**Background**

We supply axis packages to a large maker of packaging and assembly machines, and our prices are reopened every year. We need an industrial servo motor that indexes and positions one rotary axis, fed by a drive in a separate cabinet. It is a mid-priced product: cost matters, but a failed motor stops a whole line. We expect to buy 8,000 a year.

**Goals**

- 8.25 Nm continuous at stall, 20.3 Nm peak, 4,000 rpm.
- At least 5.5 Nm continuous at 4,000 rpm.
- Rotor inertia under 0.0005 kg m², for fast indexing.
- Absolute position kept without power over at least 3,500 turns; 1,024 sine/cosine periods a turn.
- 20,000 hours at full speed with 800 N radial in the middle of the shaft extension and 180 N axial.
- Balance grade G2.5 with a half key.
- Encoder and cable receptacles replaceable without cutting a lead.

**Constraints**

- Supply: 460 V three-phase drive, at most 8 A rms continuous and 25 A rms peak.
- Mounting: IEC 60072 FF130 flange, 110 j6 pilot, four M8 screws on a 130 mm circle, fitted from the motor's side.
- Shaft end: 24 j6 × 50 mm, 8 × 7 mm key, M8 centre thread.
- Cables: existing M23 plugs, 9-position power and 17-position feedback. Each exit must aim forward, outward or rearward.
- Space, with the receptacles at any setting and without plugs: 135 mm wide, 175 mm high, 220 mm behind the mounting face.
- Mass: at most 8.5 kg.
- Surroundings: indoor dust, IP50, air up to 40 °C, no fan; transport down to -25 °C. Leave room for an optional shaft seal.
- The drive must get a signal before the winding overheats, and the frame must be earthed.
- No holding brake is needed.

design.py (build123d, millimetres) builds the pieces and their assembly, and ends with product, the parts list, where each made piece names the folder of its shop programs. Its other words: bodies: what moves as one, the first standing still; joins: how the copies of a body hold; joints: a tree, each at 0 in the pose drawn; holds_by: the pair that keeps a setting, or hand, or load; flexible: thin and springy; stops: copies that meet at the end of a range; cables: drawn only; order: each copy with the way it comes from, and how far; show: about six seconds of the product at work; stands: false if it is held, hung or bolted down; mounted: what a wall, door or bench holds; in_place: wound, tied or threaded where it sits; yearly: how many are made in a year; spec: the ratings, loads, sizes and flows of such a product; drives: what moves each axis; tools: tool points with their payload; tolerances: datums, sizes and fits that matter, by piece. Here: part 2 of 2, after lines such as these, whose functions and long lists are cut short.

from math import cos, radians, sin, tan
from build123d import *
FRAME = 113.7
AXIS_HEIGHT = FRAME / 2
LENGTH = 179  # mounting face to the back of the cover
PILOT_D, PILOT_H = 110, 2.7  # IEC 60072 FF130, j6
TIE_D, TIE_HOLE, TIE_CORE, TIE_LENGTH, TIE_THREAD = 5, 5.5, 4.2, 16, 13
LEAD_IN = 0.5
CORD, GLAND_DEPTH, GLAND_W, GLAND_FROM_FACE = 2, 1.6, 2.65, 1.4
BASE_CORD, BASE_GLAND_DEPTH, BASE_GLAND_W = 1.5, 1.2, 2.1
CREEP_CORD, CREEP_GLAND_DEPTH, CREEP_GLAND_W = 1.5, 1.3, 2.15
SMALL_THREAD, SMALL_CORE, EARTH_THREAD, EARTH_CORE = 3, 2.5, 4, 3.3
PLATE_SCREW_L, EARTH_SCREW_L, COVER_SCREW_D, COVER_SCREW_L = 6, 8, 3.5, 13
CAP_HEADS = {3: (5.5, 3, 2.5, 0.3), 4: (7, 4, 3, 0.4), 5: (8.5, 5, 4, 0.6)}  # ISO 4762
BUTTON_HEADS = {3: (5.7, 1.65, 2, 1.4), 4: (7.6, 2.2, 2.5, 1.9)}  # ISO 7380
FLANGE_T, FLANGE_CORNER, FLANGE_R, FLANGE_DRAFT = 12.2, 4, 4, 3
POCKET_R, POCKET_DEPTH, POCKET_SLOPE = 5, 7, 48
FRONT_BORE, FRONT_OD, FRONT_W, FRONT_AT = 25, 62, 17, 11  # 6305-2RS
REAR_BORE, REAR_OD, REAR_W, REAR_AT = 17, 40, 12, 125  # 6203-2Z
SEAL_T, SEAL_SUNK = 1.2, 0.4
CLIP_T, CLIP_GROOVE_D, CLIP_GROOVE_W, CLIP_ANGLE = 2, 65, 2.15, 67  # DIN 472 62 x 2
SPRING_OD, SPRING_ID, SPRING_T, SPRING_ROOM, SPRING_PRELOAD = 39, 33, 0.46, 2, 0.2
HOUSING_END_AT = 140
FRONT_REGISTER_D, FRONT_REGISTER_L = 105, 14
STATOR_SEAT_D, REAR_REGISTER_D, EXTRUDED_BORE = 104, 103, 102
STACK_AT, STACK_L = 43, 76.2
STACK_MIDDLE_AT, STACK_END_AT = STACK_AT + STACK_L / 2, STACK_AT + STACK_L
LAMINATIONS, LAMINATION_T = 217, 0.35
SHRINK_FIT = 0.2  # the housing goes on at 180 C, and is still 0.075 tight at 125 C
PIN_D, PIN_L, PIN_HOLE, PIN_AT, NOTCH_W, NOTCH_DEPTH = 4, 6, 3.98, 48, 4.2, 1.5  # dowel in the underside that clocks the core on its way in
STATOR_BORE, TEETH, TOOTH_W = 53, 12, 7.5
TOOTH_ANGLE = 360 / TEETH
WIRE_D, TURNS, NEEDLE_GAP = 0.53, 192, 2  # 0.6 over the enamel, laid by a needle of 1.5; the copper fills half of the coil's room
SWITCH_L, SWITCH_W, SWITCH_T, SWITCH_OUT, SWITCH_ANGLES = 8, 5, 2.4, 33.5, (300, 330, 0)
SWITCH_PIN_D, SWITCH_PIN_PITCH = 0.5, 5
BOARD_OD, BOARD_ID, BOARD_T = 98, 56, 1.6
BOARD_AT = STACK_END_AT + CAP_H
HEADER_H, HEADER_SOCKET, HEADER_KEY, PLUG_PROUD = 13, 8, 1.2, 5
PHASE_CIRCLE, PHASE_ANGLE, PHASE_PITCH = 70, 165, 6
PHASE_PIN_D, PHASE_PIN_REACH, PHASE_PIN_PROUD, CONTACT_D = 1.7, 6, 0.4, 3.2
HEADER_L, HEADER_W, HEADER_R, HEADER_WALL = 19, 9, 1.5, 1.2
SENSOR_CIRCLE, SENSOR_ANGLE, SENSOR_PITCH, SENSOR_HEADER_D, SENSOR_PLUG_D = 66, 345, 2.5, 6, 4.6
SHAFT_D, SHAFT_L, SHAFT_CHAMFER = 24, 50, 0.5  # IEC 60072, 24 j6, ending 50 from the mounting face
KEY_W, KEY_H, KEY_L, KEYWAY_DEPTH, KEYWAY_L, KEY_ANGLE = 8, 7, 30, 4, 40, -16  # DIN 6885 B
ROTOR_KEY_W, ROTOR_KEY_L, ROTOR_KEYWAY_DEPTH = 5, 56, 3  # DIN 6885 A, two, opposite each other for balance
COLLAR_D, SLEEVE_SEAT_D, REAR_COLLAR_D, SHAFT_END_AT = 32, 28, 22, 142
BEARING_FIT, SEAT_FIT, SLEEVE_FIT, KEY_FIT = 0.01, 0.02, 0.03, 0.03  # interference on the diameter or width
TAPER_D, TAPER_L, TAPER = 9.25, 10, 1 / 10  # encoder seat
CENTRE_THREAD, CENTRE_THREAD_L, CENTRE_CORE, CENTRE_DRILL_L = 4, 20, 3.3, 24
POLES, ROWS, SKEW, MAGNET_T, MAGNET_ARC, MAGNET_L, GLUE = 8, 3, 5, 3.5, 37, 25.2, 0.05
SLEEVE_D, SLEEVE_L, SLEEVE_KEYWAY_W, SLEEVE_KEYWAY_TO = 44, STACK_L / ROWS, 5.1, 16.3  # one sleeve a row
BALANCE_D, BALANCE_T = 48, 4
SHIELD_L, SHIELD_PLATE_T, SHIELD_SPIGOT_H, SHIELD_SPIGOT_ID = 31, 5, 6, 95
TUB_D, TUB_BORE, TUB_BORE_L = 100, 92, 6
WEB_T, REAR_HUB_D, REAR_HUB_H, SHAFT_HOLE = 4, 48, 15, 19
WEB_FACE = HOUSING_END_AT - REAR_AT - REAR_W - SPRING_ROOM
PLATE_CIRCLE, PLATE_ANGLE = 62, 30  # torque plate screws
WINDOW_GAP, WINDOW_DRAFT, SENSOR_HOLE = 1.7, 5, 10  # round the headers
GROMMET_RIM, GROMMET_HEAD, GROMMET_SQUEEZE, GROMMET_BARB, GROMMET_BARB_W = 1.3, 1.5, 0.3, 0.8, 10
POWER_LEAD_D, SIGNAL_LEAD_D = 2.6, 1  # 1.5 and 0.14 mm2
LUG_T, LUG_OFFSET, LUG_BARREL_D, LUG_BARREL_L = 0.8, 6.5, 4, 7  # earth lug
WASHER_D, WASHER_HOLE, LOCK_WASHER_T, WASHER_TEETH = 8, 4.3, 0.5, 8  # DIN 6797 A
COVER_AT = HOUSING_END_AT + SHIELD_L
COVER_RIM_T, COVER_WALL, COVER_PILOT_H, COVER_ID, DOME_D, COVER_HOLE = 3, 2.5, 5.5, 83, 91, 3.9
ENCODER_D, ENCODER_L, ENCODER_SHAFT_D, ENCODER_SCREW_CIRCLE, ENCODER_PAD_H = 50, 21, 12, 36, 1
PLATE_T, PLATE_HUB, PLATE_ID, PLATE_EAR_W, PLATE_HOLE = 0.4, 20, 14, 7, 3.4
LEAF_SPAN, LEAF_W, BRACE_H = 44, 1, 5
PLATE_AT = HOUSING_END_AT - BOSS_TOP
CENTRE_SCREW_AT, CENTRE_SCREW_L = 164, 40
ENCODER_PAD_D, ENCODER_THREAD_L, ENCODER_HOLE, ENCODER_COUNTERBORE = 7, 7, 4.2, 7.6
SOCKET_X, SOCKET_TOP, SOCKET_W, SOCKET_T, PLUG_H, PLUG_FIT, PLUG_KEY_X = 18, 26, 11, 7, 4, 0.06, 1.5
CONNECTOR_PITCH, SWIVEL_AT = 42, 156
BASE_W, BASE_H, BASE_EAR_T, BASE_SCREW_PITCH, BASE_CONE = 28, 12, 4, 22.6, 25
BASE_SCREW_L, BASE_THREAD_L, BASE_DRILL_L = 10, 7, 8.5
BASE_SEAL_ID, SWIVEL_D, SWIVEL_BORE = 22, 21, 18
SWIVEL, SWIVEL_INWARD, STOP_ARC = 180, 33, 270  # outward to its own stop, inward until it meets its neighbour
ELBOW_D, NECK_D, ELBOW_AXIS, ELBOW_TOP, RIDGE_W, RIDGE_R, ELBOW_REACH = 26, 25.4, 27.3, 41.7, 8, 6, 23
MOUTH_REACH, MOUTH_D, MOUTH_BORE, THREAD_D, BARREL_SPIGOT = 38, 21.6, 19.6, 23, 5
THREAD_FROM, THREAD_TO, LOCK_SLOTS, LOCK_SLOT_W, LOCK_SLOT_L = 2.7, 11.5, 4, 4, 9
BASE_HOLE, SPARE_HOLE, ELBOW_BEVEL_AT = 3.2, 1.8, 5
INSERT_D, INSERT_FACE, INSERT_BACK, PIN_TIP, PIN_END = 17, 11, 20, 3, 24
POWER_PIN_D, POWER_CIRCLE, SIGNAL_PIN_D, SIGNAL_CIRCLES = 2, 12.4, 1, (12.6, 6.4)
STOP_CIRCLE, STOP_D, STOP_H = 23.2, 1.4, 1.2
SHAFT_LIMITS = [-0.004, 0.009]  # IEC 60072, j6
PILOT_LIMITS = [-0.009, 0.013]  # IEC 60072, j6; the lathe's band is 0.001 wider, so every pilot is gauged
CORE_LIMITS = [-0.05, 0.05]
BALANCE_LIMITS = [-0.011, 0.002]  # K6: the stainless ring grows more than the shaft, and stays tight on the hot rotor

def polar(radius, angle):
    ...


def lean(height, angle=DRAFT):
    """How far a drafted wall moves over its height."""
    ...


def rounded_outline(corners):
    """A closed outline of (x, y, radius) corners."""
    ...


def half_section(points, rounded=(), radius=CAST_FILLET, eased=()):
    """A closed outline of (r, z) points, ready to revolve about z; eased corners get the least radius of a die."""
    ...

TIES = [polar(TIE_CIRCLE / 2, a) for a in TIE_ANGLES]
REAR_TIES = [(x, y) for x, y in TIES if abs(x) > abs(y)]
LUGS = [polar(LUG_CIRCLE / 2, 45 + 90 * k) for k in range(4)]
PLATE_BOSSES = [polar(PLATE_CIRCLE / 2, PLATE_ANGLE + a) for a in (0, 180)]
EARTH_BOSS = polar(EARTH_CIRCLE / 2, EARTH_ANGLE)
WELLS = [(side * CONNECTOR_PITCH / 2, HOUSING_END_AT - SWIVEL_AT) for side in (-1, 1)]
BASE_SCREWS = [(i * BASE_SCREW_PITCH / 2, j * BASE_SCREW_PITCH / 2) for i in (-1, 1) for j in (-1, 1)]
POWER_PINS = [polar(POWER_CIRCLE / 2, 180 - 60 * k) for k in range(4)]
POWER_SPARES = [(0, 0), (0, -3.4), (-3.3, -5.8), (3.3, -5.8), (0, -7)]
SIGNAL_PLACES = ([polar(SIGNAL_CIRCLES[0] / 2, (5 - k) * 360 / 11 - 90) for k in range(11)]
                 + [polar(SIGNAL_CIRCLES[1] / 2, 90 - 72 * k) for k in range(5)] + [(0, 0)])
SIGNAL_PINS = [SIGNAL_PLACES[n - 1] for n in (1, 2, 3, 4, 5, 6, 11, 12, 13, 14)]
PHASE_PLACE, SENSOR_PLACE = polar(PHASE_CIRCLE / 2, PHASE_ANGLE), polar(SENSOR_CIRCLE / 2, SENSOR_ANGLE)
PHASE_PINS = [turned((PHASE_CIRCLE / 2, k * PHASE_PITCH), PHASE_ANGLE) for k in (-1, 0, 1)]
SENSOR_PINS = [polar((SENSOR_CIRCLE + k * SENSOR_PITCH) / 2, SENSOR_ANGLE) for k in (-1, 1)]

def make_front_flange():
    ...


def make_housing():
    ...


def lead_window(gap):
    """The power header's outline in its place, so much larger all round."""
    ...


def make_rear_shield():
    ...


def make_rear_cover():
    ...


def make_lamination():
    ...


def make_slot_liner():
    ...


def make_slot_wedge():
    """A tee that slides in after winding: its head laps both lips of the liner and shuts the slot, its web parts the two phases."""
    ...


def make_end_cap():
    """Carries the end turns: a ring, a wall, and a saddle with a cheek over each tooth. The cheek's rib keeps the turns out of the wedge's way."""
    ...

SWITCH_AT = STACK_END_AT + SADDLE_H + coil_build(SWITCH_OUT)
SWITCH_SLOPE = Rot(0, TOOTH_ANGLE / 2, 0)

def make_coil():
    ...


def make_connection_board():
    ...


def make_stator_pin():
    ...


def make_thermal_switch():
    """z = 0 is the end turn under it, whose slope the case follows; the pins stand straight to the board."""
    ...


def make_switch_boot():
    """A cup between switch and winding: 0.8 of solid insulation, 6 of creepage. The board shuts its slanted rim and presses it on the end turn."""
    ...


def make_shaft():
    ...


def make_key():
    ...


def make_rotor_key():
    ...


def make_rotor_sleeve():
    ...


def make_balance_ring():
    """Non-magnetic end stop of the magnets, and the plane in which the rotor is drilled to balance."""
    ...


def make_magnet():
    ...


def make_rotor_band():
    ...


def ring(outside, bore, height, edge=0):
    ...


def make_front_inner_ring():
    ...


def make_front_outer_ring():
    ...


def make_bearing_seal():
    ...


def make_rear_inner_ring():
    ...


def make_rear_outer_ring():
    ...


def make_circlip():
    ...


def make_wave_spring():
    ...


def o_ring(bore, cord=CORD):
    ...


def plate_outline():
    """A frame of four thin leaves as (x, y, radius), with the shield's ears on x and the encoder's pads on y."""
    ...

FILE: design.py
def plate_windows():
    """They leave a stiff cross that carries the leaves by their ends."""
    slope, half = ENCODER_SCREW_CIRCLE / LEAF_SPAN, PLATE_EAR_W / 2
    side, end, pad = (LEAF_SPAN - LEAF_W) / 2, (ENCODER_SCREW_CIRCLE - LEAF_W) / 2, ENCODER_SCREW_CIRCLE / 2 - half
    by_ear = [(x, slope * x - BRACE_H / 2, 1) for x in (side, PLATE_HUB / 2)]
    by_pad = [(half, pad, 1.5), (half, end, 1), *[((y - BRACE_H / 2) / slope, y, 1) for y in (end, PLATE_HUB / 2)]]
    windows = [by_ear + [(x, -y, r) for x, y, r in by_ear[::-1]], by_pad + [(-x, y, r) for x, y, r in by_pad[::-1]]]
    return [[(way * x, way * y, r) for x, y, r in window] for window in windows for way in (1, -1)]


def make_torque_plate():
    """Stiff about the axis; its leaves let the encoder follow the shaft's run-out and end float."""
    with BuildPart() as plate:
        with BuildSketch():
            add(rounded_outline(plate_outline()))
            for window in plate_windows():
                add(rounded_outline(window), mode=Mode.SUBTRACT)
            Circle(PLATE_ID / 2, mode=Mode.SUBTRACT)
            with PolarLocations(PLATE_CIRCLE / 2, 2):
                Circle(PLATE_HOLE / 2, mode=Mode.SUBTRACT)
            with PolarLocations(ENCODER_SCREW_CIRCLE / 2, 2, 90):
                Circle(PLATE_HOLE / 2, mode=Mode.SUBTRACT)
        extrude(amount=PLATE_T)
    return plate.part


ENCODER_SCREWS = [polar(ENCODER_SCREW_CIRCLE / 2, PLATE_ANGLE + a) for a in (90, 270)]
SOCKET_Z = PLATE_AT + PLATE_T - SWIVEL_AT


def make_encoder_body():
    """z = 0 is the face of the two pads that stand on the torque plate."""
    with BuildPart() as body:
        with Locations((0, 0, -ENCODER_PAD_H - ENCODER_L)):
            add(ring(ENCODER_D, ENCODER_SHAFT_D + 0.1, ENCODER_L, 0.5))
        with BuildSketch():
            with Locations(*ENCODER_SCREWS):
                Circle(ENCODER_PAD_D / 2)
        extrude(amount=-ENCODER_PAD_H)
        with Locations(*ENCODER_SCREWS):
            Hole(SMALL_THREAD / 2, ENCODER_THREAD_L)
        with Locations((SOCKET_X, SOCKET_TOP, SOCKET_Z)):
            Box(SOCKET_W, SOCKET_TOP / 2 + 6, SOCKET_T, align=(Align.CENTER, Align.MAX, Align.CENTER))
            Box(SOCKET_W - 2, PLUG_H, SOCKET_T - 2, align=(Align.CENTER, Align.MAX, Align.CENTER), mode=Mode.SUBTRACT)
            with Locations((PLUG_KEY_X, 0, SOCKET_T / 2 - 1)):
                Box(2, PLUG_H, 2, align=(Align.CENTER, Align.MAX, Align.CENTER), mode=Mode.SUBTRACT)
    return body.part


def make_encoder_board():
    with BuildPart() as board:
        add(ring(ENCODER_D - 2, ENCODER_SHAFT_D + 2, BOARD_T))
        with PolarLocations(ENCODER_D / 3 - 1, 3):
            Box(7, 9, 1.2, align=(Align.CENTER, Align.CENTER, Align.MAX))
    return board.part


def make_encoder_shaft():
    """z = 0 is the gauge line of its taper."""
    nose, head, end = TAPER_L - 1, SHAFT_END_AT - CENTRE_SCREW_AT, SHAFT_END_AT - PLATE_AT - PLATE_T - ENCODER_PAD_H - ENCODER_L
    hole, counterbore = ENCODER_HOLE / 2, ENCODER_COUNTERBORE / 2
    with BuildPart() as shaft:
        revolve(half_section([(hole, nose), ((TAPER_D - TAPER * nose) / 2, nose), ((TAPER_D + TAPER) / 2, -1), (ENCODER_SHAFT_D / 2, -1),
                              (ENCODER_SHAFT_D / 2, end), (counterbore, end), (counterbore, head), (hole, head)]), Axis.Z)
    return shaft.part


def make_encoder_plug():
    with BuildPart() as plug:
        Box(SOCKET_W - 2 + PLUG_FIT, 2 * PLUG_H, SOCKET_T - 2)
        with Locations((PLUG_KEY_X, 0, SOCKET_T / 2 - 1)):
            Box(2, 2 * PLUG_H, 1.6)
    return plug.part


# ---------------------------------------------------------------- wiring

def power_socket(grow=0):
    """The power plug's section with its key."""
    across = HEADER_W - 2 * HEADER_WALL
    with BuildSketch() as socket:
        RectangleRounded(across + grow, HEADER_L - 2 * HEADER_WALL + grow, HEADER_R)
        with Locations((across / 2, PHASE_PITCH / 2)):
            Rectangle(HEADER_KEY, HEADER_KEY)
    return socket.sketch


def sensor_socket(grow=0):
    """The sensor plug's section with its key."""
    with BuildSketch() as socket:
        Circle((SENSOR_PLUG_D + grow) / 2)
        with Locations(((SENSOR_PLUG_D - HEADER_KEY) / 2 + 0.3, 0)):
            Rectangle(HEADER_KEY, HEADER_KEY)
    return socket.sketch


def make_power_header():
    """z = 0 is the board's rear face."""
    with BuildPart() as header:
        with BuildSketch():
            RectangleRounded(HEADER_W, HEADER_L, HEADER_R)
        extrude(amount=-HEADER_H)
        chamfer(header.edges().group_by(Axis.Z)[0], LEAD_IN)
        with BuildSketch(Plane.XY.offset(-HEADER_H)):
            add(power_socket())
        extrude(amount=HEADER_SOCKET, mode=Mode.SUBTRACT)
        with GridLocations(0, PHASE_PITCH, 1, len(PHASE_PINS)):
            Hole(PHASE_PIN_D / 2)
    return header.part


def make_header_pin():
    """z = 0 is the board's rear face."""
    with BuildPart() as pin:
        with BuildSketch(Plane.XY.offset(BOARD_T + PHASE_PIN_PROUD)):
            Circle(PHASE_PIN_D / 2)
        extrude(amount=HEADER_SOCKET - PHASE_PIN_REACH - HEADER_H - BOARD_T - PHASE_PIN_PROUD)
        chamfer(pin.edges().filter_by(GeomType.CIRCLE), 0.3)
    return pin.part


def make_sensor_header():
    """z = 0 is the board's rear face; the pins end flush with its front, away from the winding."""
    with BuildPart() as header:
        with BuildSketch():
            Circle(SENSOR_HEADER_D / 2)
        extrude(amount=-HEADER_H)
        chamfer(header.edges().group_by(Axis.Z)[0], 0.3)
        with BuildSketch(Plane.XY.offset(-HEADER_H)):
            add(sensor_socket())
        extrude(amount=HEADER_SOCKET, mode=Mode.SUBTRACT)
        with BuildSketch():
            with GridLocations(SENSOR_PITCH, 0, len(SENSOR_PINS), 1):
                Circle(SWITCH_PIN_D / 2)
        extrude(amount=BOARD_T)
    return header.part


def header_plug(section):
    """z = 0 is the header's mouth."""
    with BuildPart() as plug:
        with BuildSketch(Plane.XY.offset(-PLUG_PROUD)):
            add(section)
        extrude(amount=PLUG_PROUD + HEADER_SOCKET)
    return plug.part


def make_power_plug():
    with BuildPart() as plug:
        add(header_plug(power_socket(PLUG_FIT)))
        with GridLocations(0, PHASE_PITCH, 1, len(PHASE_PINS)):
            Hole(CONTACT_D / 2)
    return plug.part


def make_plug_contact():
    """A crimp socket; z = 0 is the header's mouth."""
    with BuildPart() as contact:
        with BuildSketch(Plane.XY.offset(-PLUG_PROUD)):
            Circle(CONTACT_D / 2)
        extrude(amount=PLUG_PROUD + HEADER_SOCKET)
        with Locations((0, 0, HEADER_SOCKET)):
            CounterSinkHole(PHASE_PIN_D / 2, PHASE_PIN_D / 2 + 0.3, PHASE_PIN_REACH + 1, 90)
    return contact.part


def make_sensor_plug():
    return header_plug(sensor_socket(PLUG_FIT))


def make_lead_grommet():
    """Steadies and seals the power header in the shield's window; two barbs catch behind the web."""
    waist = WINDOW_GAP + GROMMET_SQUEEZE / 2
    with BuildPart() as grommet:
        extrude(lead_window(waist), amount=-WEB_T, taper=WINDOW_DRAFT)
        extrude(lead_window(WINDOW_GAP + GROMMET_RIM), amount=GROMMET_HEAD)
        with BuildSketch(Plane.XY.offset(-WEB_T)):
            with Locations(Location(PHASE_PLACE, PHASE_ANGLE)):
                RectangleRounded(HEADER_W + 2 * (WINDOW_GAP - lean(WEB_T, WINDOW_DRAFT) + GROMMET_BARB), GROMMET_BARB_W, 1)
        extrude(amount=-GROMMET_HEAD, taper=30)
        extrude(lead_window(-GROMMET_SQUEEZE / 2), amount=2 * WEB_T, both=True, mode=Mode.SUBTRACT)
    return grommet.part


def make_sensor_grommet():
    waist, rim, bore = (SENSOR_HOLE + GROMMET_SQUEEZE) / 2, SENSOR_HOLE / 2 + GROMMET_RIM, SENSOR_HEADER_D / 2
    neck, nose = waist - lean(WEB_T, WINDOW_DRAFT), -WEB_T - GROMMET_HEAD
    with BuildPart() as grommet:
        revolve(half_section([(bore, GROMMET_HEAD), (rim, GROMMET_HEAD), (rim, 0), (waist, 0), (neck, -WEB_T), (neck + GROMMET_BARB, -WEB_T),
                              (neck - GROMMET_BARB, nose), (bore, nose)],
                             rounded=(0, 1), radius=0.6), Axis.Z)
    return grommet.part


def make_lock_washer():
    with BuildPart() as washer:
        add(ring(WASHER_D, WASHER_HOLE, LOCK_WASHER_T))
        with PolarLocations(WASHER_D / 2, WASHER_TEETH):
            Box(1.8, 1, 2 * LOCK_WASHER_T, mode=Mode.SUBTRACT)
    return washer.part


def make_earth_lug():
    with BuildPart() as lug:
        with BuildSketch():
            Circle(WASHER_D / 2)
            with Locations((-LUG_OFFSET / 2, 0)):
                Rectangle(LUG_OFFSET, 3.6)
            Circle(WASHER_HOLE / 2, mode=Mode.SUBTRACT)
        extrude(amount=-LUG_T)
        with BuildSketch():
            with Locations((-LUG_OFFSET, 0)):
                Circle(LUG_BARREL_D / 2)
        extrude(amount=-LUG_BARREL_L)
    return lug.part


# ---------------------------------------------------------------- connectors

def make_connector_base():
    """The swivel's stop groove runs from -x round -y to +y."""
    with BuildPart() as base:
        with BuildSketch():
            RectangleRounded(BASE_W, BASE_W, 2)
        extrude(amount=BASE_H)
        Cone(BASE_W / 2 - 0.2 + lean(BASE_H, BASE_CONE), BASE_W / 2 - 0.2, BASE_H, align=(Align.CENTER, Align.CENTER, Align.MIN), mode=Mode.INTERSECT)
        with BuildSketch(Plane.XY.offset(BASE_EAR_T)):
            with GridLocations(BASE_SCREW_PITCH + 6, BASE_SCREW_PITCH + 6, 2, 2):
                RectangleRounded(12, 12, 2.9)
        extrude(amount=BASE_H, mode=Mode.SUBTRACT)
        with Locations(*BASE_SCREWS):
            Hole(BASE_HOLE / 2)
        Hole(SWIVEL_BORE / 2)
        with Locations((0, 0, BASE_H)):
            Hole(SWIVEL_D / 2, BASE_H - BASE_EAR_T)
        add(ring(BASE_SEAL_ID + 2 * BASE_GLAND_W, BASE_SEAL_ID, BASE_GLAND_DEPTH), mode=Mode.SUBTRACT)
        with BuildSketch(Plane.XY.offset(BASE_H)):
            SlotArc(Edge.make_circle(STOP_CIRCLE / 2, start_angle=SWIVEL / 2 - STOP_ARC, end_angle=SWIVEL / 2), STOP_D + 0.04)
        extrude(amount=-STOP_H - 0.2, mode=Mode.SUBTRACT)
    return base.part


def make_connector_elbow():
    centre = (Align.CENTER, Align.CENTER, Align.MIN)
    with BuildPart() as elbow:
        # barrel with a blended ridge along its top, rounded to the neck behind
        with BuildSketch(Plane.XZ.offset(ELBOW_REACH)) as section:
            with Locations((0, ELBOW_AXIS)):
                Circle(ELBOW_D / 2)
            Polygon((-RIDGE_W, ELBOW_AXIS + 10), (RIDGE_W, ELBOW_AXIS + 10), (RIDGE_W / 2, ELBOW_TOP), (-RIDGE_W / 2, ELBOW_TOP), align=None)
            fillet(section.vertices().group_by(Axis.Y)[-1], RIDGE_R)
        extrude(amount=-ELBOW_REACH - ELBOW_D / 2)
        with BuildSketch():
            Circle(ELBOW_D / 2 + 0.2)
            Rectangle(ELBOW_D + 0.4, ELBOW_REACH, align=(Align.CENTER, Align.MAX))
        extrude(amount=ELBOW_TOP, mode=Mode.INTERSECT)
        with Locations((0, 0, BASE_H)):
            Cylinder(NECK_D / 2, ELBOW_AXIS - BASE_H, align=centre)
        with BuildSketch(Plane.YZ):
            back = ELBOW_BEVEL_AT + ELBOW_D / 2
            Polygon((ELBOW_BEVEL_AT, ELBOW_TOP), (back, ELBOW_TOP - ELBOW_D / 2), (back, ELBOW_TOP), align=None)
            Polygon((-ELBOW_REACH, ELBOW_TOP), (-ELBOW_REACH, ELBOW_AXIS + ELBOW_D / 2 + 0.1), (6 - ELBOW_REACH, ELBOW_TOP), align=None)
        extrude(amount=ELBOW_D, both=True, mode=Mode.SUBTRACT)
        # swivel spigot, stop peg and the way for the leads
        with Locations((0, 0, BASE_EAR_T)):
            Cylinder(SWIVEL_D / 2, BASE_H - BASE_EAR_T, align=centre)
            Cylinder(SWIVEL_BORE / 2, ELBOW_AXIS + 3 - BASE_EAR_T, align=centre, mode=Mode.SUBTRACT)
        with Locations((0, -STOP_CIRCLE / 2, BASE_H - STOP_H)):
            Cylinder(STOP_D / 2, STOP_H, align=centre)
        with Locations(Plane.XZ.offset(ELBOW_REACH)), Locations((0, ELBOW_AXIS)):
            Hole(MOUTH_BORE / 2, ELBOW_REACH + 3)
            Hole(MOUTH_D / 2, BARREL_SPIGOT)
    return elbow.part


def make_connector_barrel():
    """z = 0 is the mouth; M23 x 1 with the slots of the quick lock."""
    length, mouth, thread, collar = MOUTH_REACH - ELBOW_REACH, MOUTH_D / 2, THREAD_D / 2, ELBOW_D / 2 - 0.4
    with BuildPart() as barrel:
        revolve(half_section([(MOUTH_BORE / 2, 0), (mouth, 0), (mouth, thread - mouth - THREAD_FROM), (thread, -THREAD_FROM), (thread, -THREAD_TO),
                              (collar, -THREAD_TO - 1), (collar, -length), (mouth, -length),
                              (mouth, -length - BARREL_SPIGOT), (MOUTH_BORE / 2, -length - BARREL_SPIGOT)]), Axis.Z)
        with PolarLocations(mouth + 0.1, LOCK_SLOTS, 45):
            Box(2, LOCK_SLOT_W, LOCK_SLOT_L, align=(Align.MIN, Align.CENTER, Align.MAX), mode=Mode.SUBTRACT)
    return barrel.part


def make_power_insert():
    with BuildPart() as insert:
        with BuildSketch(Plane.XY.offset(-0.5)):
            Circle(MOUTH_BORE / 2)
        extrude(amount=0.5 - INSERT_BACK)
        Hole(INSERT_D / 2 + 0.2, INSERT_FACE)
        with Locations(*POWER_PINS):
            Hole(POWER_PIN_D / 2)
        with Locations(*POWER_SPARES):
            Hole(SPARE_HOLE / 2, INSERT_BACK - 2)
    return insert.part


def make_feedback_sleeve():
    with BuildPart() as sleeve:
        with Locations((0, 0, -INSERT_BACK)):
            add(ring(MOUTH_BORE, INSERT_D, INSERT_BACK - 0.5, 0.3))
    return sleeve.part


def make_feedback_insert():
    with BuildPart() as insert:
        with BuildSketch(Plane.XY.offset(-INSERT_FACE)):
            Circle(INSERT_D / 2)
            with Locations(*SIGNAL_PLACES):
                Circle(SIGNAL_PIN_D / 2, mode=Mode.SUBTRACT)
        extrude(amount=INSERT_FACE - INSERT_BACK)
    return insert.part


def contact_pin(diameter):
    r = diameter / 2
    with BuildPart() as pin:
        revolve(half_section([(0, -PIN_TIP), (r, -PIN_TIP), (r, -INSERT_BACK), (1.7 * r, -INSERT_BACK), (1.7 * r, -PIN_END), (0, -PIN_END)], rounded=(1,), radius=0.8 * r), Axis.Z)
    return pin.part


# ---------------------------------------------------------------- screws

def socket_screw(d, length, heads=CAP_HEADS):
    head_d, head_h, key, crown = heads[d]
    with BuildPart() as screw:
        revolve(half_section([(0, head_h), (head_d / 2, head_h), (head_d / 2, 0), (d / 2, 0), (d / 2, 0.12 * d - length), (0.38 * d, -length), (0, -length)],
                             rounded=(1,), radius=crown), Axis.Z)
        with BuildSketch(Plane.XY.offset(head_h)):
            RegularPolygon(key / 2, 6, major_radius=False)
        extrude(amount=-0.55 * head_h, mode=Mode.SUBTRACT)
    return screw.part


def make_cover_screw():
    head_r, head_h, r, point = 3.3, 2.9, COVER_SCREW_D / 2, 0.8 * COVER_SCREW_D
    with BuildPart() as screw:
        revolve(half_section([(0, head_h), (head_r, head_h), (head_r, 0), (r, 0), (r, point - COVER_SCREW_L), (r / 5, -COVER_SCREW_L), (0, -COVER_SCREW_L)],
                             rounded=(1,), radius=1.3), Axis.Z)
        with BuildSketch(Plane.XY.offset(head_h)):
            with PolarLocations(0, 2, angular_range=180):
                Rectangle(3.6, 0.8)
        extrude(amount=-1.6, mode=Mode.SUBTRACT)
    return screw.part


# ---------------------------------------------------------------- places

MOTOR = Location((0, 0, AXIS_HEIGHT), (90, 0, 0))
ROTOR = MOTOR * Rot(0, 0, KEY_ANGLE)
FLIP = Rot(180, 0, 0)
POWER, FEEDBACK = (Pos(x, SWIVEL_AT, FRAME) for x, _ in WELLS)
MOUTH = Location((0, -MOUTH_REACH, ELBOW_AXIS), (90, 0, 0))
LAMINATION_PITCH = (STACK_L - LAMINATION_T) / (LAMINATIONS - 1)
GLAND_MIDDLE = GLAND_FROM_FACE + GLAND_W / 2
HEADER_AT = BOARD_AT + BOARD_T
SLEEVE_TURNS = (Rot(0, 0, -SKEW), Rot(0, 0, 90), Rot(0, 0, SKEW) * FLIP)


def at(depth, place=(0, 0), angle=0):
    """A place so deep behind the mounting face, off the axis by (x, y), turned about the axis."""
    return MOTOR * Pos(*place, -depth) * Rot(0, 0, angle)


def on_rotor(depth, place=(0, 0), angle=0):
    return ROTOR * Pos(*place, -depth) * Rot(0, 0, angle)


if __name__ == "__main__":
    front_flange, housing, rear_shield, rear_cover = make_front_flange(), make_housing(), make_rear_shield(), make_rear_cover()
    lamination, slot_liner, end_cap, coil = make_lamination(), make_slot_liner(), make_end_cap(), make_coil()
    slot_wedge, switch, boot = make_slot_wedge(), make_thermal_switch(), make_switch_boot()
    header_pin, plug_contact = make_header_pin(), make_plug_contact()
    rotor_key, sleeve, balance_ring = make_rotor_key(), make_rotor_sleeve(), make_balance_ring()
    magnet, bearing_seal = make_magnet(), make_bearing_seal()
    base, elbow, barrel = make_connector_base(), make_connector_elbow(), make_connector_barrel()
    power_pin, signal_pin, base_seal = contact_pin(POWER_PIN_D), contact_pin(SIGNAL_PIN_D), o_ring(BASE_SEAL_ID, BASE_CORD)
    tie_screw, base_screw = socket_screw(TIE_D, TIE_LENGTH), socket_screw(SMALL_THREAD, BASE_SCREW_L)
    plate_screw, cover_screw = socket_screw(SMALL_THREAD, PLATE_SCREW_L, BUTTON_HEADS), make_cover_screw()
    assembly = Compound(children=[
        at(0) * front_flange,  # Front flange-1
        at(FLANGE_T) * housing,  # Housing-1
        at(HOUSING_END_AT) * rear_shield,  # Rear shield-1
        at(COVER_AT) * rear_cover,  # Rear cover-1
        *[at(POCKET_DEPTH, p) * tie_screw for p in TIES],  # Flange screw
        *[at(HOUSING_END_AT + SHIELD_PLATE_T, p) * FLIP * tie_screw for p in REAR_TIES],  # Shield screw
        *[at(COVER_AT + COVER_RIM_T, p) * FLIP * cover_screw for p in LUGS],  # Cover screw
        at(FLANGE_T + GLAND_MIDDLE) * o_ring(FRONT_REGISTER_D - 2 * CORD),  # Flange O-ring-1
        at(HOUSING_END_AT - GLAND_MIDDLE) * o_ring(REAR_REGISTER_D - 2 * CORD),  # Shield O-ring-1
        at(COVER_AT - GLAND_MIDDLE) * o_ring(TUB_BORE - 2 * CORD),  # Cover O-ring-1
        *[at(STACK_END_AT - k * LAMINATION_PITCH) * lamination for k in range(LAMINATIONS)],  # Stator lamination
        Pos(0, PIN_AT, 0) * make_stator_pin(),  # Stator pin-1
        *[at(STACK_MIDDLE_AT, angle=(k + 0.5) * TOOTH_ANGLE) * slot_liner for k in range(TEETH)],  # Slot liner
        *[at(STACK_MIDDLE_AT, angle=(k + 0.5) * TOOTH_ANGLE) * slot_wedge for k in range(TEETH)],  # Slot wedge
        at(STACK_AT) * end_cap,  # End cap-1
        at(STACK_END_AT) * FLIP * end_cap,  # End cap-2
        *[at(STACK_MIDDLE_AT, angle=k * TOOTH_ANGLE) * coil for k in range(TEETH)],  # Stator coil
        at(HEADER_AT) * make_connection_board(),  # Connection board-1
        *[at(SWITCH_AT, polar(SWITCH_OUT, a), a) * switch for a in SWITCH_ANGLES],  # Thermal switch
        *[at(SWITCH_AT, polar(SWITCH_OUT, a), a) * SWITCH_SLOPE * boot for a in SWITCH_ANGLES],  # Switch boot
        at(HEADER_AT, PHASE_PLACE, PHASE_ANGLE) * make_power_header(),  # Power header-1
        *[at(HEADER_AT, p) * header_pin for p in PHASE_PINS],  # Header pin
        at(HEADER_AT + HEADER_H, PHASE_PLACE, PHASE_ANGLE) * make_power_plug(),  # Power plug-1
        *[at(HEADER_AT + HEADER_H, p) * plug_contact for p in PHASE_PINS],  # Plug contact
        at(HEADER_AT, SENSOR_PLACE, SENSOR_ANGLE) * make_sensor_header(),  # Sensor header-1
        at(HEADER_AT + HEADER_H, SENSOR_PLACE, SENSOR_ANGLE) * make_sensor_plug(),  # Sensor plug-1
        on_rotor(0) * make_shaft(),  # Shaft-1
        on_rotor(KEY_L / 2 - SHAFT_L, (0, SHAFT_D / 2 - KEYWAY_DEPTH)) * make_key(),  # Key-1
        *[on_rotor(STACK_MIDDLE_AT, angle=a) * Pos(0, SLEEVE_SEAT_D / 2 - ROTOR_KEYWAY_DEPTH) * rotor_key for a in (0, 180)],  # Rotor key
        *[on_rotor(STACK_AT + (row + 0.5) * SLEEVE_L) * turn * sleeve for row, turn in enumerate(SLEEVE_TURNS)],  # Rotor sleeve
        *[on_rotor(depth) * balance_ring for depth in (STACK_AT - BALANCE_T / 2, STACK_END_AT + BALANCE_T / 2)],  # Balance ring
        *[on_rotor(STACK_AT + (row + 0.5) * SLEEVE_L, angle=pole * 360 / POLES + (row - 1) * SKEW - MAGNET_ARC / 2) * magnet
          for row in range(ROWS) for pole in range(POLES)],  # Rotor magnet
        on_rotor(STACK_AT) * make_rotor_band(),  # Rotor band-1
        on_rotor(FRONT_AT + FRONT_W) * make_front_inner_ring(),  # Front inner ring-1
        at(FRONT_AT + FRONT_W) * make_front_outer_ring(),  # Front outer ring-1
        at(FRONT_AT + SEAL_SUNK + SEAL_T) * bearing_seal,  # Bearing seal-1
        at(FRONT_AT + FRONT_W - SEAL_SUNK) * bearing_seal,  # Bearing seal-2
        at(FRONT_AT, angle=CLIP_ANGLE) * make_circlip(),  # Circlip-1
        at(FRONT_AT + FRONT_W / 2) * o_ring(FRONT_OD, CREEP_CORD),  # Front seat O-ring-1
        at(REAR_AT + REAR_W / 2) * o_ring(REAR_OD, CREEP_CORD),  # Rear seat O-ring-1
        on_rotor(REAR_AT + REAR_W) * make_rear_inner_ring(),  # Rear inner ring-1
        at(REAR_AT + REAR_W) * make_rear_outer_ring(),  # Rear outer ring-1
        at(REAR_AT + REAR_W + SPRING_ROOM) * make_wave_spring(),  # Wave spring-1
        at(PLATE_AT + PLATE_T, angle=PLATE_ANGLE) * make_torque_plate(),  # Torque plate-1
        at(PLATE_AT + PLATE_T) * make_encoder_body(),  # Encoder body-1
        at(PLATE_AT + PLATE_T + ENCODER_PAD_H + ENCODER_L + BOARD_T) * make_encoder_board(),  # Encoder board-1
        on_rotor(SHAFT_END_AT) * make_encoder_shaft(),  # Encoder shaft-1
        at(SWIVEL_AT, (SOCKET_X, SOCKET_TOP)) * make_encoder_plug(),  # Encoder plug-1
        on_rotor(CENTRE_SCREW_AT) * FLIP * socket_screw(CENTRE_THREAD, CENTRE_SCREW_L),  # Encoder screw-1
        *[at(PLATE_AT, p) * plate_screw for p in ENCODER_SCREWS],  # Plate screw

        *[at(PLATE_AT + PLATE_T, p) * FLIP * plate_screw for p in PLATE_BOSSES],  # Plate screw
        at(PLATE_AT, EARTH_BOSS) * make_earth_lug(),  # Earth lug-1
        at(PLATE_AT + LUG_T + LOCK_WASHER_T, EARTH_BOSS) * make_lock_washer(),  # Lock washer-1
        at(HOUSING_END_AT - WEB_FACE) * make_lead_grommet(),  # Lead grommet-1
        at(HOUSING_END_AT - WEB_FACE, SENSOR_PLACE) * make_sensor_grommet(),  # Sensor grommet-1
        at(PLATE_AT + LUG_T + LOCK_WASHER_T, EARTH_BOSS) * FLIP * socket_screw(EARTH_THREAD, EARTH_SCREW_L, BUTTON_HEADS),  # Earth screw-1
        POWER * Rot(0, 0, STOP_ARC) * base,  # Power base-1
        POWER * elbow,  # Power elbow-1
        POWER * MOUTH * barrel,  # Power barrel-1
        POWER * MOUTH * make_power_insert(),  # Power insert-1
        *[POWER * MOUTH * Pos(*p) * power_pin for p in POWER_PINS],  # Power pin
        FEEDBACK * base,  # Feedback base-1
        FEEDBACK * elbow,  # Feedback elbow-1
        FEEDBACK * MOUTH * barrel,  # Feedback barrel-1
        FEEDBACK * MOUTH * make_feedback_sleeve(),  # Feedback sleeve-1
        FEEDBACK * MOUTH * make_feedback_insert(),  # Feedback insert-1
        *[FEEDBACK * MOUTH * Pos(*p) * signal_pin for p in SIGNAL_PINS],  # Feedback pin
        *[seat * Pos(0, 0, BASE_GLAND_DEPTH - BASE_CORD / 2) * base_seal for seat in (POWER, FEEDBACK)],  # Connector O-ring
        *[seat * Pos(*p, BASE_EAR_T) * base_screw for seat in (POWER, FEEDBACK) for p in BASE_SCREWS],  # Connector screw
    ])


# ---------------------------------------------------------------- product

def copies(name, count):
    return [f"{name}-{k + 1}" for k in range(count)]


def spot(depth, x, y):
    """A point of the motor in the product's frame."""
    return [x, depth, AXIS_HEIGHT + y]


def outward(angle):
    x, y = polar(1, angle)
    return [x, 0, y]


def thread(d, pitch, start, end):
    return {"male": False, "d": d, "pitch": pitch, "from": list(start), "to": list(end)}


FORWARD, REARWARD, UP, DOWN = [0, -1, 0], [0, 1, 0], [0, 0, 1], [0, 0, -1]
PLUG_END_AT = HEADER_AT + HEADER_H + PLUG_PROUD


def up_to_pin(name, seat, pin, in_well):
    """A lead's way up the well and round the elbow to the back of its pin."""
    x, y = seat.position.X, SWIVEL_AT
    return [["frame", [x + in_well[0], y + in_well[1], FRAME - 7], UP],
            [name, [x + in_well[0], y + in_well[1], FRAME + ELBOW_AXIS + pin[1] - (MOUTH_REACH - PIN_END + in_well[1])], UP],
            [name, [x + pin[0], y - MOUTH_REACH + PIN_END, FRAME + ELBOW_AXIS + pin[1]], FORWARD]]


def lead(diameter, colour, way):
    """A lead from its connector pin inward: the way, run backward."""
    return {"d": diameter, "finish": f"{colour} plastic", "through": [[body, point, [-v for v in heading]] for body, point, heading in way[::-1]]}


def phase_lead(k, in_well, colour):
    """From the power plug, behind its neighbours, and up beside the encoder."""
    x, y = PHASE_PINS[k]
    bend = 3 * POWER_LEAD_D + 0.2 + k * (POWER_LEAD_D + 0.4)
    way = [["frame", spot(PLUG_END_AT, x, y), REARWARD], ["frame", spot(PLUG_END_AT + bend, x + 0.25 * bend, y + bend), [0.2 + 0.2 * k, 0, 1]]]
    return lead(POWER_LEAD_D, colour, [*way, *up_to_pin("power elbow", POWER, POWER_PINS[k], in_well)])


def signal_lead(start, pin, colour):
    return lead(SIGNAL_LEAD_D, colour, [*start, *up_to_pin("feedback elbow", FEEDBACK, pin, (0.8 * pin[0], 0.8 * pin[1] - 2))])


def from_plug(k):
    return [["frame", spot(SWIVEL_AT + 2 * (k % 2) - 1, SOCKET_X + 3 - 2 * (k // 2), SOCKET_TOP + PLUG_H), UP]]


def from_sensor_plug(k):
    x, y = SENSOR_PINS[k]
    return [["frame", spot(PLUG_END_AT, x, y), REARWARD], ["frame", spot(SWIVEL_AT + 3, x + 2, 0), UP], ["frame", spot(SWIVEL_AT + 3, x - 3, 24), [-0.5, 0, 1]]]


POWER_UNIT = "M23 right-angle rotatable power receptacle, 9 positions, 630 V 30 A"
FEEDBACK_UNIT = "M23 right-angle rotatable signal receptacle, 17 positions, 125 V 3 A"
HEADER_UNIT = "keyed board header, 3 ways, 6 mm pitch, 600 V 30 A, 150 C"
PLUG_UNIT = "keyed latching crimp plug, 3 ways, 6 mm pitch, 600 V 30 A, 150 C"
ENCODER_UNIT = "multi-turn absolute encoder, 1024 sin/cos, 4096 turns, 9 V 80 mA, taper shaft"
FRONT_UNIT = "deep-groove ball bearing 6305-2RS C3 with FKM seals, 25 x 62 x 17, polyurea grease for 160 C"
REAR_UNIT = "deep-groove ball bearing 6203-2Z C3, 17 x 40 x 12, polyurea grease for 160 C"
LAMINATION_COPIES, LINER_COPIES, COIL_COPIES = copies("Stator lamination", LAMINATIONS), copies("Slot liner", TEETH), copies("Stator coil", TEETH)
WEDGE_COPIES, SWITCH_COPIES, BOOT_COPIES = copies("Slot wedge", TEETH), copies("Thermal switch", len(SWITCH_ANGLES)), copies("Switch boot", len(SWITCH_ANGLES))
SLEEVE_COPIES, MAGNET_COPIES = copies("Rotor sleeve", ROWS), copies("Rotor magnet", ROWS * POLES)
HEADER_PIN_COPIES, CONTACT_COPIES = copies("Header pin", len(PHASE_PINS)), copies("Plug contact", len(PHASE_PINS))
POWER_ELBOW = ["Power elbow-1", "Power barrel-1", "Power insert-1", *copies("Power pin", len(POWER_PINS))]
FEEDBACK_ELBOW = ["Feedback elbow-1", "Feedback barrel-1", "Feedback sleeve-1", "Feedback insert-1", *copies("Feedback pin", len(SIGNAL_PINS))]
BLACK = "#26272a paint"

product = {
    "name": "Brushless AC servo motor, 130 mm flange, 8.25 Nm",
    "yearly": 8000,
    "pieces": {
        "Front flange": {"folder": "front_flange", "material": "aluminium A380", "finish": "aluminium"},
        "Housing": {"folder": "housing", "material": "aluminium 6063-T6", "finish": BLACK},
        "Rear shield": {"folder": "rear_shield", "material": "aluminium A380", "finish": BLACK},
        "Rear cover": {"folder": "rear_cover", "material": "aluminium A380", "finish": BLACK},
        "Shaft": {"folder": "shaft", "material": "steel C45", "finish": "steel"},
        "Rotor sleeve": {"folder": "rotor_sleeve", "material": "sintered steel", "finish": "steel"},
        "Balance ring": {"folder": "balance_ring", "material": "sintered stainless steel", "finish": "stainless steel"},
        "Stator lamination": {"folder": "stator_lamination", "material": "electrical steel M270-35A", "finish": "steel"},
        "Slot liner": {"folder": "slot_liner", "material": "PPSU", "finish": "white plastic"},
        "Slot wedge": {"folder": "slot_wedge", "material": "PPSU", "finish": "white plastic"},
        "Switch boot": {"folder": "switch_boot", "material": "silicone", "finish": "black rubber"},
        "End cap": {"folder": "end_cap", "material": "PPS-GF40", "finish": "black plastic"},
        "Connection board": {"folder": "connection_board", "material": "FR4", "finish": "green plastic"},
        "Torque plate": {"folder": "torque_plate", "material": "stainless spring steel 301", "finish": "stainless steel"},
        "Lead grommet": {"folder": "lead_grommet", "material": "silicone", "finish": "black rubber"},
        "Sensor grommet": {"bought": "push-in grommet for a 10 mm hole, bore 6", "material": "silicone", "finish": "black rubber", "grams": 0.5},
        "Lock washer": {"bought": "toothed lock washer DIN 6797 A 4.3", "material": "spring steel", "finish": "zinc steel", "grams": 0.1},
        "Stator coil": {"bought": f"enamelled copper wire {WIRE_D} mm, grade 2, class 200, {TURNS} turns", "material": "copper", "finish": "copper", "grams": 78},
        "Thermal switch": {"bought": "bimetal thermal switch in a sealed plastic case, normally closed, 150 C, 250 V 2.5 A", "finish": "white plastic", "grams": 0.3},
        "Power header": {"bought": HEADER_UNIT, "finish": "black plastic", "grams": 2},
        "Header pin": {"bought": HEADER_UNIT, "material": "brass", "finish": "tin", "grams": 0.25},
        "Power plug": {"bought": PLUG_UNIT, "finish": "white plastic", "grams": 1.5},
        "Plug contact": {"bought": PLUG_UNIT, "material": "brass", "finish": "tin", "grams": 0.7},
        "Sensor header": {"bought": "round keyed board header, 2 ways, 60 V 3 A, 150 C", "finish": "black plastic", "grams": 0.5},
        "Sensor plug": {"bought": "round keyed latching crimp plug, 2 ways, 60 V 3 A, 150 C", "finish": "white plastic", "grams": 0.4},
        "Rotor magnet": {"bought": "NdFeB N38UH arc magnet, R25.5 x R22 x 25.2, nickel plated, supplied unmagnetised", "finish": "nickel", "grams": 10},
        "Rotor band": {"bought": "aramid and epoxy banding tape", "finish": "#c9a84a plastic", "grams": 5},
        "Key": {"bought": "parallel key DIN 6885 B 8 x 7 x 30", "material": "steel C45", "finish": "steel", "grams": 14},
        "Rotor key": {"bought": "parallel key DIN 6885 A 5 x 5 x 56", "material": "steel C45", "finish": "steel", "grams": 11},
        "Front inner ring": {"bought": FRONT_UNIT, "material": "bearing steel 100Cr6", "finish": "steel", "grams": 58},
        "Front outer ring": {"bought": FRONT_UNIT, "material": "bearing steel 100Cr6", "finish": "steel", "grams": 164},
        "Bearing seal": {"bought": FRONT_UNIT, "finish": "black rubber", "grams": 4},
        "Rear inner ring": {"bought": REAR_UNIT, "material": "bearing steel 100Cr6", "finish": "steel", "grams": 19},
        "Rear outer ring": {"bought": REAR_UNIT, "material": "bearing steel 100Cr6", "finish": "steel", "grams": 48},
        "Circlip": {"bought": "internal circlip DIN 472 62 x 2, graded in thickness", "material": "spring steel", "finish": "blackened steel", "grams": 11, "flexible": True},
        "Wave spring": {"bought": "bearing preload wave spring 39 x 33 x 0.46, three waves, free height 4.5, 80 N at 2", "material": "spring steel", "finish": "blackened steel", "grams": 1, "flexible": True},
        "Encoder body": {"bought": ENCODER_UNIT, "finish": "black plastic", "grams": 110,
                         "threads": [thread(SMALL_THREAD, 0.5, (*p, 0), (*p, -ENCODER_THREAD_L)) for p in ENCODER_SCREWS]},
        "Encoder board": {"bought": ENCODER_UNIT, "finish": "#1f7a3d plastic", "grams": 8},
        "Encoder shaft": {"bought": ENCODER_UNIT, "finish": "stainless steel", "grams": 22},
        "Encoder plug": {"bought": "keyed crimp plug, 8 ways, 2 mm pitch", "finish": "white plastic", "grams": 1},
        "Earth lug": {"bought": "right-angle ring terminal M4, 1.5 mm2, tinned", "material": "copper", "finish": "tin", "grams": 1},
        "Power base": {"bought": POWER_UNIT, "material": "zinc", "finish": "#1c1c1d paint", "grams": 26},
        "Power elbow": {"bought": POWER_UNIT, "material": "zinc", "finish": "#3a3b3d paint", "grams": 58},
        "Power barrel": {"bought": POWER_UNIT, "finish": "nickel", "grams": 18},
        "Power insert": {"bought": POWER_UNIT, "finish": "#5a1410 plastic", "grams": 4},
        "Power pin": {"bought": POWER_UNIT, "finish": "gold", "grams": 0.7},
        "Feedback base": {"bought": FEEDBACK_UNIT, "material": "zinc", "finish": "#1c1c1d paint", "grams": 26},
        "Feedback elbow": {"bought": FEEDBACK_UNIT, "material": "zinc", "finish": "#3a3b3d paint", "grams": 58},
        "Feedback barrel": {"bought": FEEDBACK_UNIT, "finish": "nickel", "grams": 18},
        "Feedback sleeve": {"bought": FEEDBACK_UNIT, "finish": "#6f8a4e plastic", "grams": 2},
        "Feedback insert": {"bought": FEEDBACK_UNIT, "finish": "#dccfa2 plastic", "grams": 3},
        "Feedback pin": {"bought": FEEDBACK_UNIT, "finish": "gold", "grams": 0.2},
        "Flange O-ring": {"bought": "ORING 101x2", "material": "rubber FKM"},
        "Shield O-ring": {"bought": "ORING 99x2", "material": "rubber FKM"},
        "Cover O-ring": {"bought": "ORING 88x2", "material": "rubber FKM"},
        "Connector O-ring": {"bought": "ORING 22x1.5", "material": "rubber FKM"},
        "Front seat O-ring": {"bought": "ORING 62x1.5", "material": "rubber FKM"},
        "Rear seat O-ring": {"bought": "ORING 40x1.5", "material": "rubber FKM"},
        "Stator pin": {"bought": "ISO2338 4x6"},
        "Flange screw": {"bought": "ISO4762 M5x16", "finish": "blackened steel"},
        "Shield screw": {"bought": "ISO4762 M5x16", "finish": "blackened steel"},
        "Cover screw": {"bought": "TAPPING 3.5x13", "finish": "blackened steel"},
        "Connector screw": {"bought": "ISO4762 M3x10", "finish": "blackened steel"},
        "Encoder screw": {"bought": "ISO4762 M4x40"},
        "Plate screw": {"bought": "ISO7380 M3x6"},
        "Earth screw": {"bought": "ISO7380 M4x8"},
    },
    "bodies": {
        "frame": ["Housing-1"],
        "rotor": ["Shaft-1", "Key-1", *copies("Rotor key", 2), *SLEEVE_COPIES, *copies("Balance ring", 2), *MAGNET_COPIES, "Rotor band-1",
                  "Front inner ring-1", "Rear inner ring-1", "Encoder shaft-1", "Encoder screw-1"],
        "power elbow": POWER_ELBOW,
        "feedback elbow": FEEDBACK_ELBOW,
    },
    "joins": [
        *[[a, b, "glue"] for a, b in zip(LAMINATION_COPIES, LAMINATION_COPIES[1:])],  # bonding varnish
        *[[sheet, "Housing-1", "press"] for sheet in LAMINATION_COPIES],  # shrunk in
        ["Stator pin-1", "Housing-1", "press"],
        ["End cap-1", LAMINATION_COPIES[-1], "glue"], ["End cap-2", LAMINATION_COPIES[0], "glue"],  # impregnating varnish
        *[[liner, coil, "glue"] for liner, coil in zip(LINER_COPIES, COIL_COPIES)],
        *[[wedge, liner, "glue"] for wedge, liner in zip(WEDGE_COPIES, LINER_COPIES)],
        *[[coil, cap, "tie"] for coil in COIL_COPIES for cap in copies("End cap", 2)],
        *[[part, "Connection board-1", "solder"] for part in (*COIL_COPIES, *SWITCH_COPIES, *HEADER_PIN_COPIES, "Sensor header-1")],
        *[[boot, switch, "press"] for boot, switch in zip(BOOT_COPIES, SWITCH_COPIES)],
        *[[part, "Shaft-1", "press"] for part in ("Key-1", *copies("Rotor key", 2))],
        *[[part, "Shaft-1", "press"] for part in (*SLEEVE_COPIES, *copies("Balance ring", 2))],  # slid on warm
        *[[magnet, SLEEVE_COPIES[k // POLES], "glue"] for k, magnet in enumerate(MAGNET_COPIES)],
        *[["Rotor band-1", magnet, "glue"] for magnet in MAGNET_COPIES],
        ["Front inner ring-1", "Shaft-1", "press"], ["Rear inner ring-1", "Shaft-1", "press"], ["Front outer ring-1", "Front flange-1", "press"],
        # each plug also latches in its socket
        ["Encoder plug-1", "Encoder body-1", "press"], ["Power plug-1", "Power header-1", "press"], ["Sensor plug-1", "Sensor header-1", "press"],
        ["Lead grommet-1", "Rear shield-1", "press"], ["Sensor grommet-1", "Rear shield-1", "press"],
        # every screw but the earth screw, which has its toothed washer, goes in with thread locker
    ],
    "joints": [
        {"name": "shaft", "type": "hinge", "on": "frame", "moves": "rotor", "at": spot(FRONT_AT + FRONT_W / 2, 0, 0), "axis": FORWARD},
        {"name": "power swivel", "type": "hinge", "on": "frame", "moves": "power elbow", "at": [WELLS[0][0], SWIVEL_AT, FRAME + BASE_H], "axis": [0, 0, -1],
         "range": [-SWIVEL_INWARD, SWIVEL], "holds_by": ["Power base-1", "Power elbow-1"]},
        {"name": "feedback swivel", "type": "hinge", "on": "frame", "moves": "feedback elbow", "at": [WELLS[1][0], SWIVEL_AT, FRAME + BASE_H], "axis": UP,
         "range": [-SWIVEL_INWARD, SWIVEL], "holds_by": ["Feedback base-1", "Feedback elbow-1"]},
    ],
    "stops": [
        *[{"joint": f"{name.lower()} swivel", "at": SWIVEL, "between": [f"{name} elbow-1", f"{name} base-1"]} for name in ("Power", "Feedback")],
        *[{"joint": f"{name.lower()} swivel", "at": -SWIVEL_INWARD, "between": ["Power barrel-1", "Feedback barrel-1"]} for name in ("Power", "Feedback")],
    ],
    # Four parallel paths of 192 turns, 0.75 ohm a phase. Crest current of the warm motor: 10.2 A at stall, 31 A at peak
    "drives": [{"joint": "shaft", "by": ["Stator coil-1", "Rotor magnet-1"], "rated": 8.25, "peak": 20.3, "speed": 4000 * 6, "brake": False}],
    "tools": [{"on": "Shaft-1", "at": spot(-SHAFT_L / 2, 0, 0), "payload_kg": 80}],
    # Motor rail: 460 V three-phase from the cabinet's drive, 7.2 A rms, 22 A at peak. Power pins A, B, C, three 1.5 mm2 leads, power plug,
    #   connection board, four coils in parallel a phase, star point on the board. The fuses, the current limit and the safe torque off are in the cabinet.
    # Earth: power pin D, one 1.5 mm2 lead, ring lug on bare metal of the rear shield.
    # Encoder rail: 9 V, 80 mA from the drive on feedback pins 11 and 12; sine, cosine and data on pins 1 to 6; eight leads to the encoder's plug.
    # Thermal switches: three in series on the board, sensor plug, feedback pins 13 and 14, to the drive's trip input. There is no brake and no fan.
    # Each receptacle is wired on the bench, and its plugs and lug pass down its well, so that it comes off again with no lead cut.
    "cables": [
        phase_lead(0, (-5, -3), "brown"),
        phase_lead(1, (-2, 1), "black"),
        phase_lead(2, (2.5, -1), "blue"),
        lead(POWER_LEAD_D, "green-yellow", [
            ["frame", spot(PLATE_AT + LUG_BARREL_L, EARTH_BOSS[0] - LUG_OFFSET, EARTH_BOSS[1]), REARWARD],
            ["frame", spot(SWIVEL_AT + 6, -10, 40), [-1, 0, 0.5]], *up_to_pin("power elbow", POWER, POWER_PINS[3], (4.5, 3))]),
        *[signal_lead(from_plug(k), SIGNAL_PINS[k], colour) for k, colour in enumerate(("white", "brown", "pink", "black", "grey", "orange", "red", "blue"))],
        *[signal_lead(from_sensor_plug(k), pin, "white") for k, pin in enumerate(SIGNAL_PINS[8:])],
    ],
    "order": [
        {"put": ["Housing-1"]},
        {"put": ["Stator pin-1"], "from": DOWN, "travel": 10},
        {"group": "board", "steps": [
            {"put": ["Connection board-1"]},
            {"put": ["Power header-1", *HEADER_PIN_COPIES, "Sensor header-1"], "from": REARWARD, "travel": 6},
            {"put": SWITCH_COPIES, "from": FORWARD, "travel": 6},
            *[{"put": [boot], "from": [x, -1, y], "travel": 8} for boot, a in zip(BOOT_COPIES, SWITCH_ANGLES) for x, y in [polar(lean(1, TOOTH_ANGLE / 2), a)]]]},
        {"group": "stator", "steps": [
            {"put": LAMINATION_COPIES[:1]},
            *[{"put": [sheet], "from": FORWARD, "travel": 5} for sheet in LAMINATION_COPIES[1:]],
            {"put": LINER_COPIES, "from": FORWARD, "travel": 85},
            {"put": ["End cap-1"], "from": FORWARD, "travel": 10},
            {"put": ["End cap-2"], "from": REARWARD, "travel": 10},
            {"put": COIL_COPIES, "in_place": "wound"},
            {"put": WEDGE_COPIES, "from": FORWARD, "travel": 96},
            {"put": ["@board"], "from": REARWARD, "travel": 12}]},
        # into the hot housing: the core's notch finds the pin while the fit is still loose
        {"put": ["@stator"], "from": FORWARD, "travel": 140},
        {"group": "shield", "steps": [
            {"put": ["Rear shield-1"]},
            {"put": ["Shield O-ring-1"], "from": FORWARD, "travel": 20},
            {"put": ["Lead grommet-1", "Sensor grommet-1"], "from": FORWARD, "travel": 22},
            {"put": ["Wave spring-1"], "from": FORWARD, "travel": 20},
            {"put": ["Rear seat O-ring-1"], "from": FORWARD, "travel": 12}]},
        {"put": ["@shield"], "from": REARWARD, "travel": 25},
        {"put": copies("Shield screw", len(REAR_TIES)), "from": REARWARD, "travel": 50},
        {"group": "flange", "steps": [
            {"put": ["Front flange-1"]},
            {"put": ["Front seat O-ring-1"], "from": FORWARD, "travel": 26},
            {"put": ["Front inner ring-1", "Front outer ring-1", "Bearing seal-1", "Bearing seal-2"], "from": FORWARD, "travel": 36},
            {"put": ["Circlip-1"], "from": FORWARD, "travel": 20},
            {"put": ["Flange O-ring-1"], "from": REARWARD, "travel": 22}]},
        {"group": "rotor", "steps": [
            {"put": ["Shaft-1"]},
            {"put": ["Balance ring-1"], "from": REARWARD, "travel": 108},
            *[{"put": [key], "from": outward(KEY_ANGLE + a), "travel": 12} for key, a in zip(copies("Rotor key", 2), (90, 270))],
            *[{"put": [part], "from": REARWARD, "travel": 105} for part in (*SLEEVE_COPIES, "Balance ring-2")],
            *[{"put": [magnet], "from": outward(KEY_ANGLE + k * 360 / POLES + (k // POLES - 1) * SKEW), "travel": 12} for k, magnet in enumerate(MAGNET_COPIES)],
            {"put": ["Rotor band-1"], "in_place": "wound"},
            # The rotor is balanced to G2.5 (10 g mm) with a half key, by drilling the two balance rings, and is then magnetised.
            # Each bearing is pressed home by its inner ring, with the shaft's other end on the press bed.
            {"put": ["Rear inner ring-1", "Rear outer ring-1"], "from": REARWARD, "travel": 22},
            {"put": ["@flange"], "from": FORWARD, "travel": 90}]},
        # a mandrel through the shield's shaft hole and two studs in the housing's screw ports keep the magnets off the teeth
        {"put": ["@rotor"], "from": FORWARD, "travel": 140},
        {"put": copies("Flange screw", len(TIES)), "from": FORWARD, "travel": 30},
        {"put": ["Earth lug-1"], "from": REARWARD, "travel": 30},
        {"put": ["Lock washer-1"], "from": REARWARD, "travel": 30},
        {"put": ["Earth screw-1"], "from": REARWARD, "travel": 36},
        {"put": copies("Connector O-ring", 2), "from": UP, "travel": 10},
        # base and elbow come as one unit, and the elbow is swung aside to reach the two screws under it
        {"put": ["Power base-1", "Feedback base-1"], "from": UP, "travel": 15},
        {"put": copies("Connector screw", 2 * len(BASE_SCREWS)), "from": UP, "travel": 22},
        {"put": POWER_ELBOW, "from": UP, "travel": 15},
        {"put": FEEDBACK_ELBOW, "from": UP, "travel": 50},
        {"put": ["Power plug-1", *CONTACT_COPIES, "Sensor plug-1"], "from": REARWARD, "travel": 36},
        {"group": "encoder", "steps": [
            {"put": ["Encoder body-1", "Encoder board-1", "Encoder shaft-1"]},
            {"put": ["Torque plate-1"], "from": FORWARD, "travel": 18},
            {"put": ["Plate screw-1", "Plate screw-2"], "from": FORWARD, "travel": 22}]},
        {"put": ["@encoder"], "from": REARWARD, "travel": 45},
        {"put": ["Encoder screw-1"], "from": REARWARD, "travel": 52},
        {"put": ["Plate screw-3", "Plate screw-4"], "from": REARWARD, "travel": 36},
        {"put": ["Encoder plug-1"], "path": [[0, 0, 5], [0, 25, 0]]},
        {"group": "cover", "steps": [{"put": ["Rear cover-1"]}, {"put": ["Cover O-ring-1"], "from": FORWARD, "travel": 10}]},
        {"put": ["@cover"], "from": REARWARD, "travel": 12},
        {"put": copies("Cover screw", len(LUGS)), "from": REARWARD, "travel": 20},
        {"put": ["Key-1"], "from": outward(90 + KEY_ANGLE), "travel": 12},
    ],
    "show": [
        {"move": {"power swivel": 90, "feedback swivel": 90}, "seconds": 1},
        {"move": {"shaft": 90}, "seconds": 0.5}, {"move": {"shaft": 180}, "seconds": 0.5}, {"move": {"shaft": 270}, "seconds": 0.5},
        {"move": {"shaft": -360}, "seconds": 1}, {"move": {"shaft": 1080}, "seconds": 2, "steady": True},
        {"move": {"power swivel": 0, "feedback swivel": 0}, "seconds": 1},
    ],
    # the faces that the machine meets, and the fits that hold by their interference alone
    "tolerances": {
        "Shaft": {"features": [{"at": [SHAFT_D / 2, 0, SHAFT_L / 2], "size": SHAFT_LIMITS},
                               {"at": [(FRONT_BORE + BEARING_FIT) / 2, 0, -FRONT_AT - FRONT_W / 2], "size": "js5"},
                               {"at": [(SLEEVE_SEAT_D + SLEEVE_FIT) / 2, 0, -STACK_MIDDLE_AT], "size": "js5"}]},
        "Balance ring": {"features": [{"at": [SLEEVE_SEAT_D / 2, 0, 0], "size": BALANCE_LIMITS}]},
        "Front flange": {"features": [{"at": [PILOT_D / 2, 0, PILOT_H / 2], "size": PILOT_LIMITS}]},
        "Housing": {"features": [{"at": [STATOR_SEAT_D / 2, 0, FLANGE_T - STACK_MIDDLE_AT], "size": "JS7"}]},
        "Stator lamination": {"features": [{"at": [(STATOR_SEAT_D + SHRINK_FIT) / 2, 0, LAMINATION_T / 2], "size": CORE_LIMITS}]},
    },
    "stands": False,
    "mounted": ["Front flange-1"],
    "spec": {
        "size": [FRAME, LENGTH + SHAFT_L, FRAME + ELBOW_TOP], "grams": 7300, "volts": 460, "ip": 50,
        "mates": [["Front flange-1", "PCD 130"], ["Shaft-1", "M8"]],
        "loads": [{"on": "Shaft-1", "newtons": 800, "way": [0, 0, -1], "at": spot(-SHAFT_L / 2, 0, 0)},
                  {"on": "Shaft-1", "newtons": 180, "way": REARWARD, "at": spot(-SHAFT_L, 0, 0)},
                  {"joint": "shaft", "newton_metres": 20.3}],
    },
}
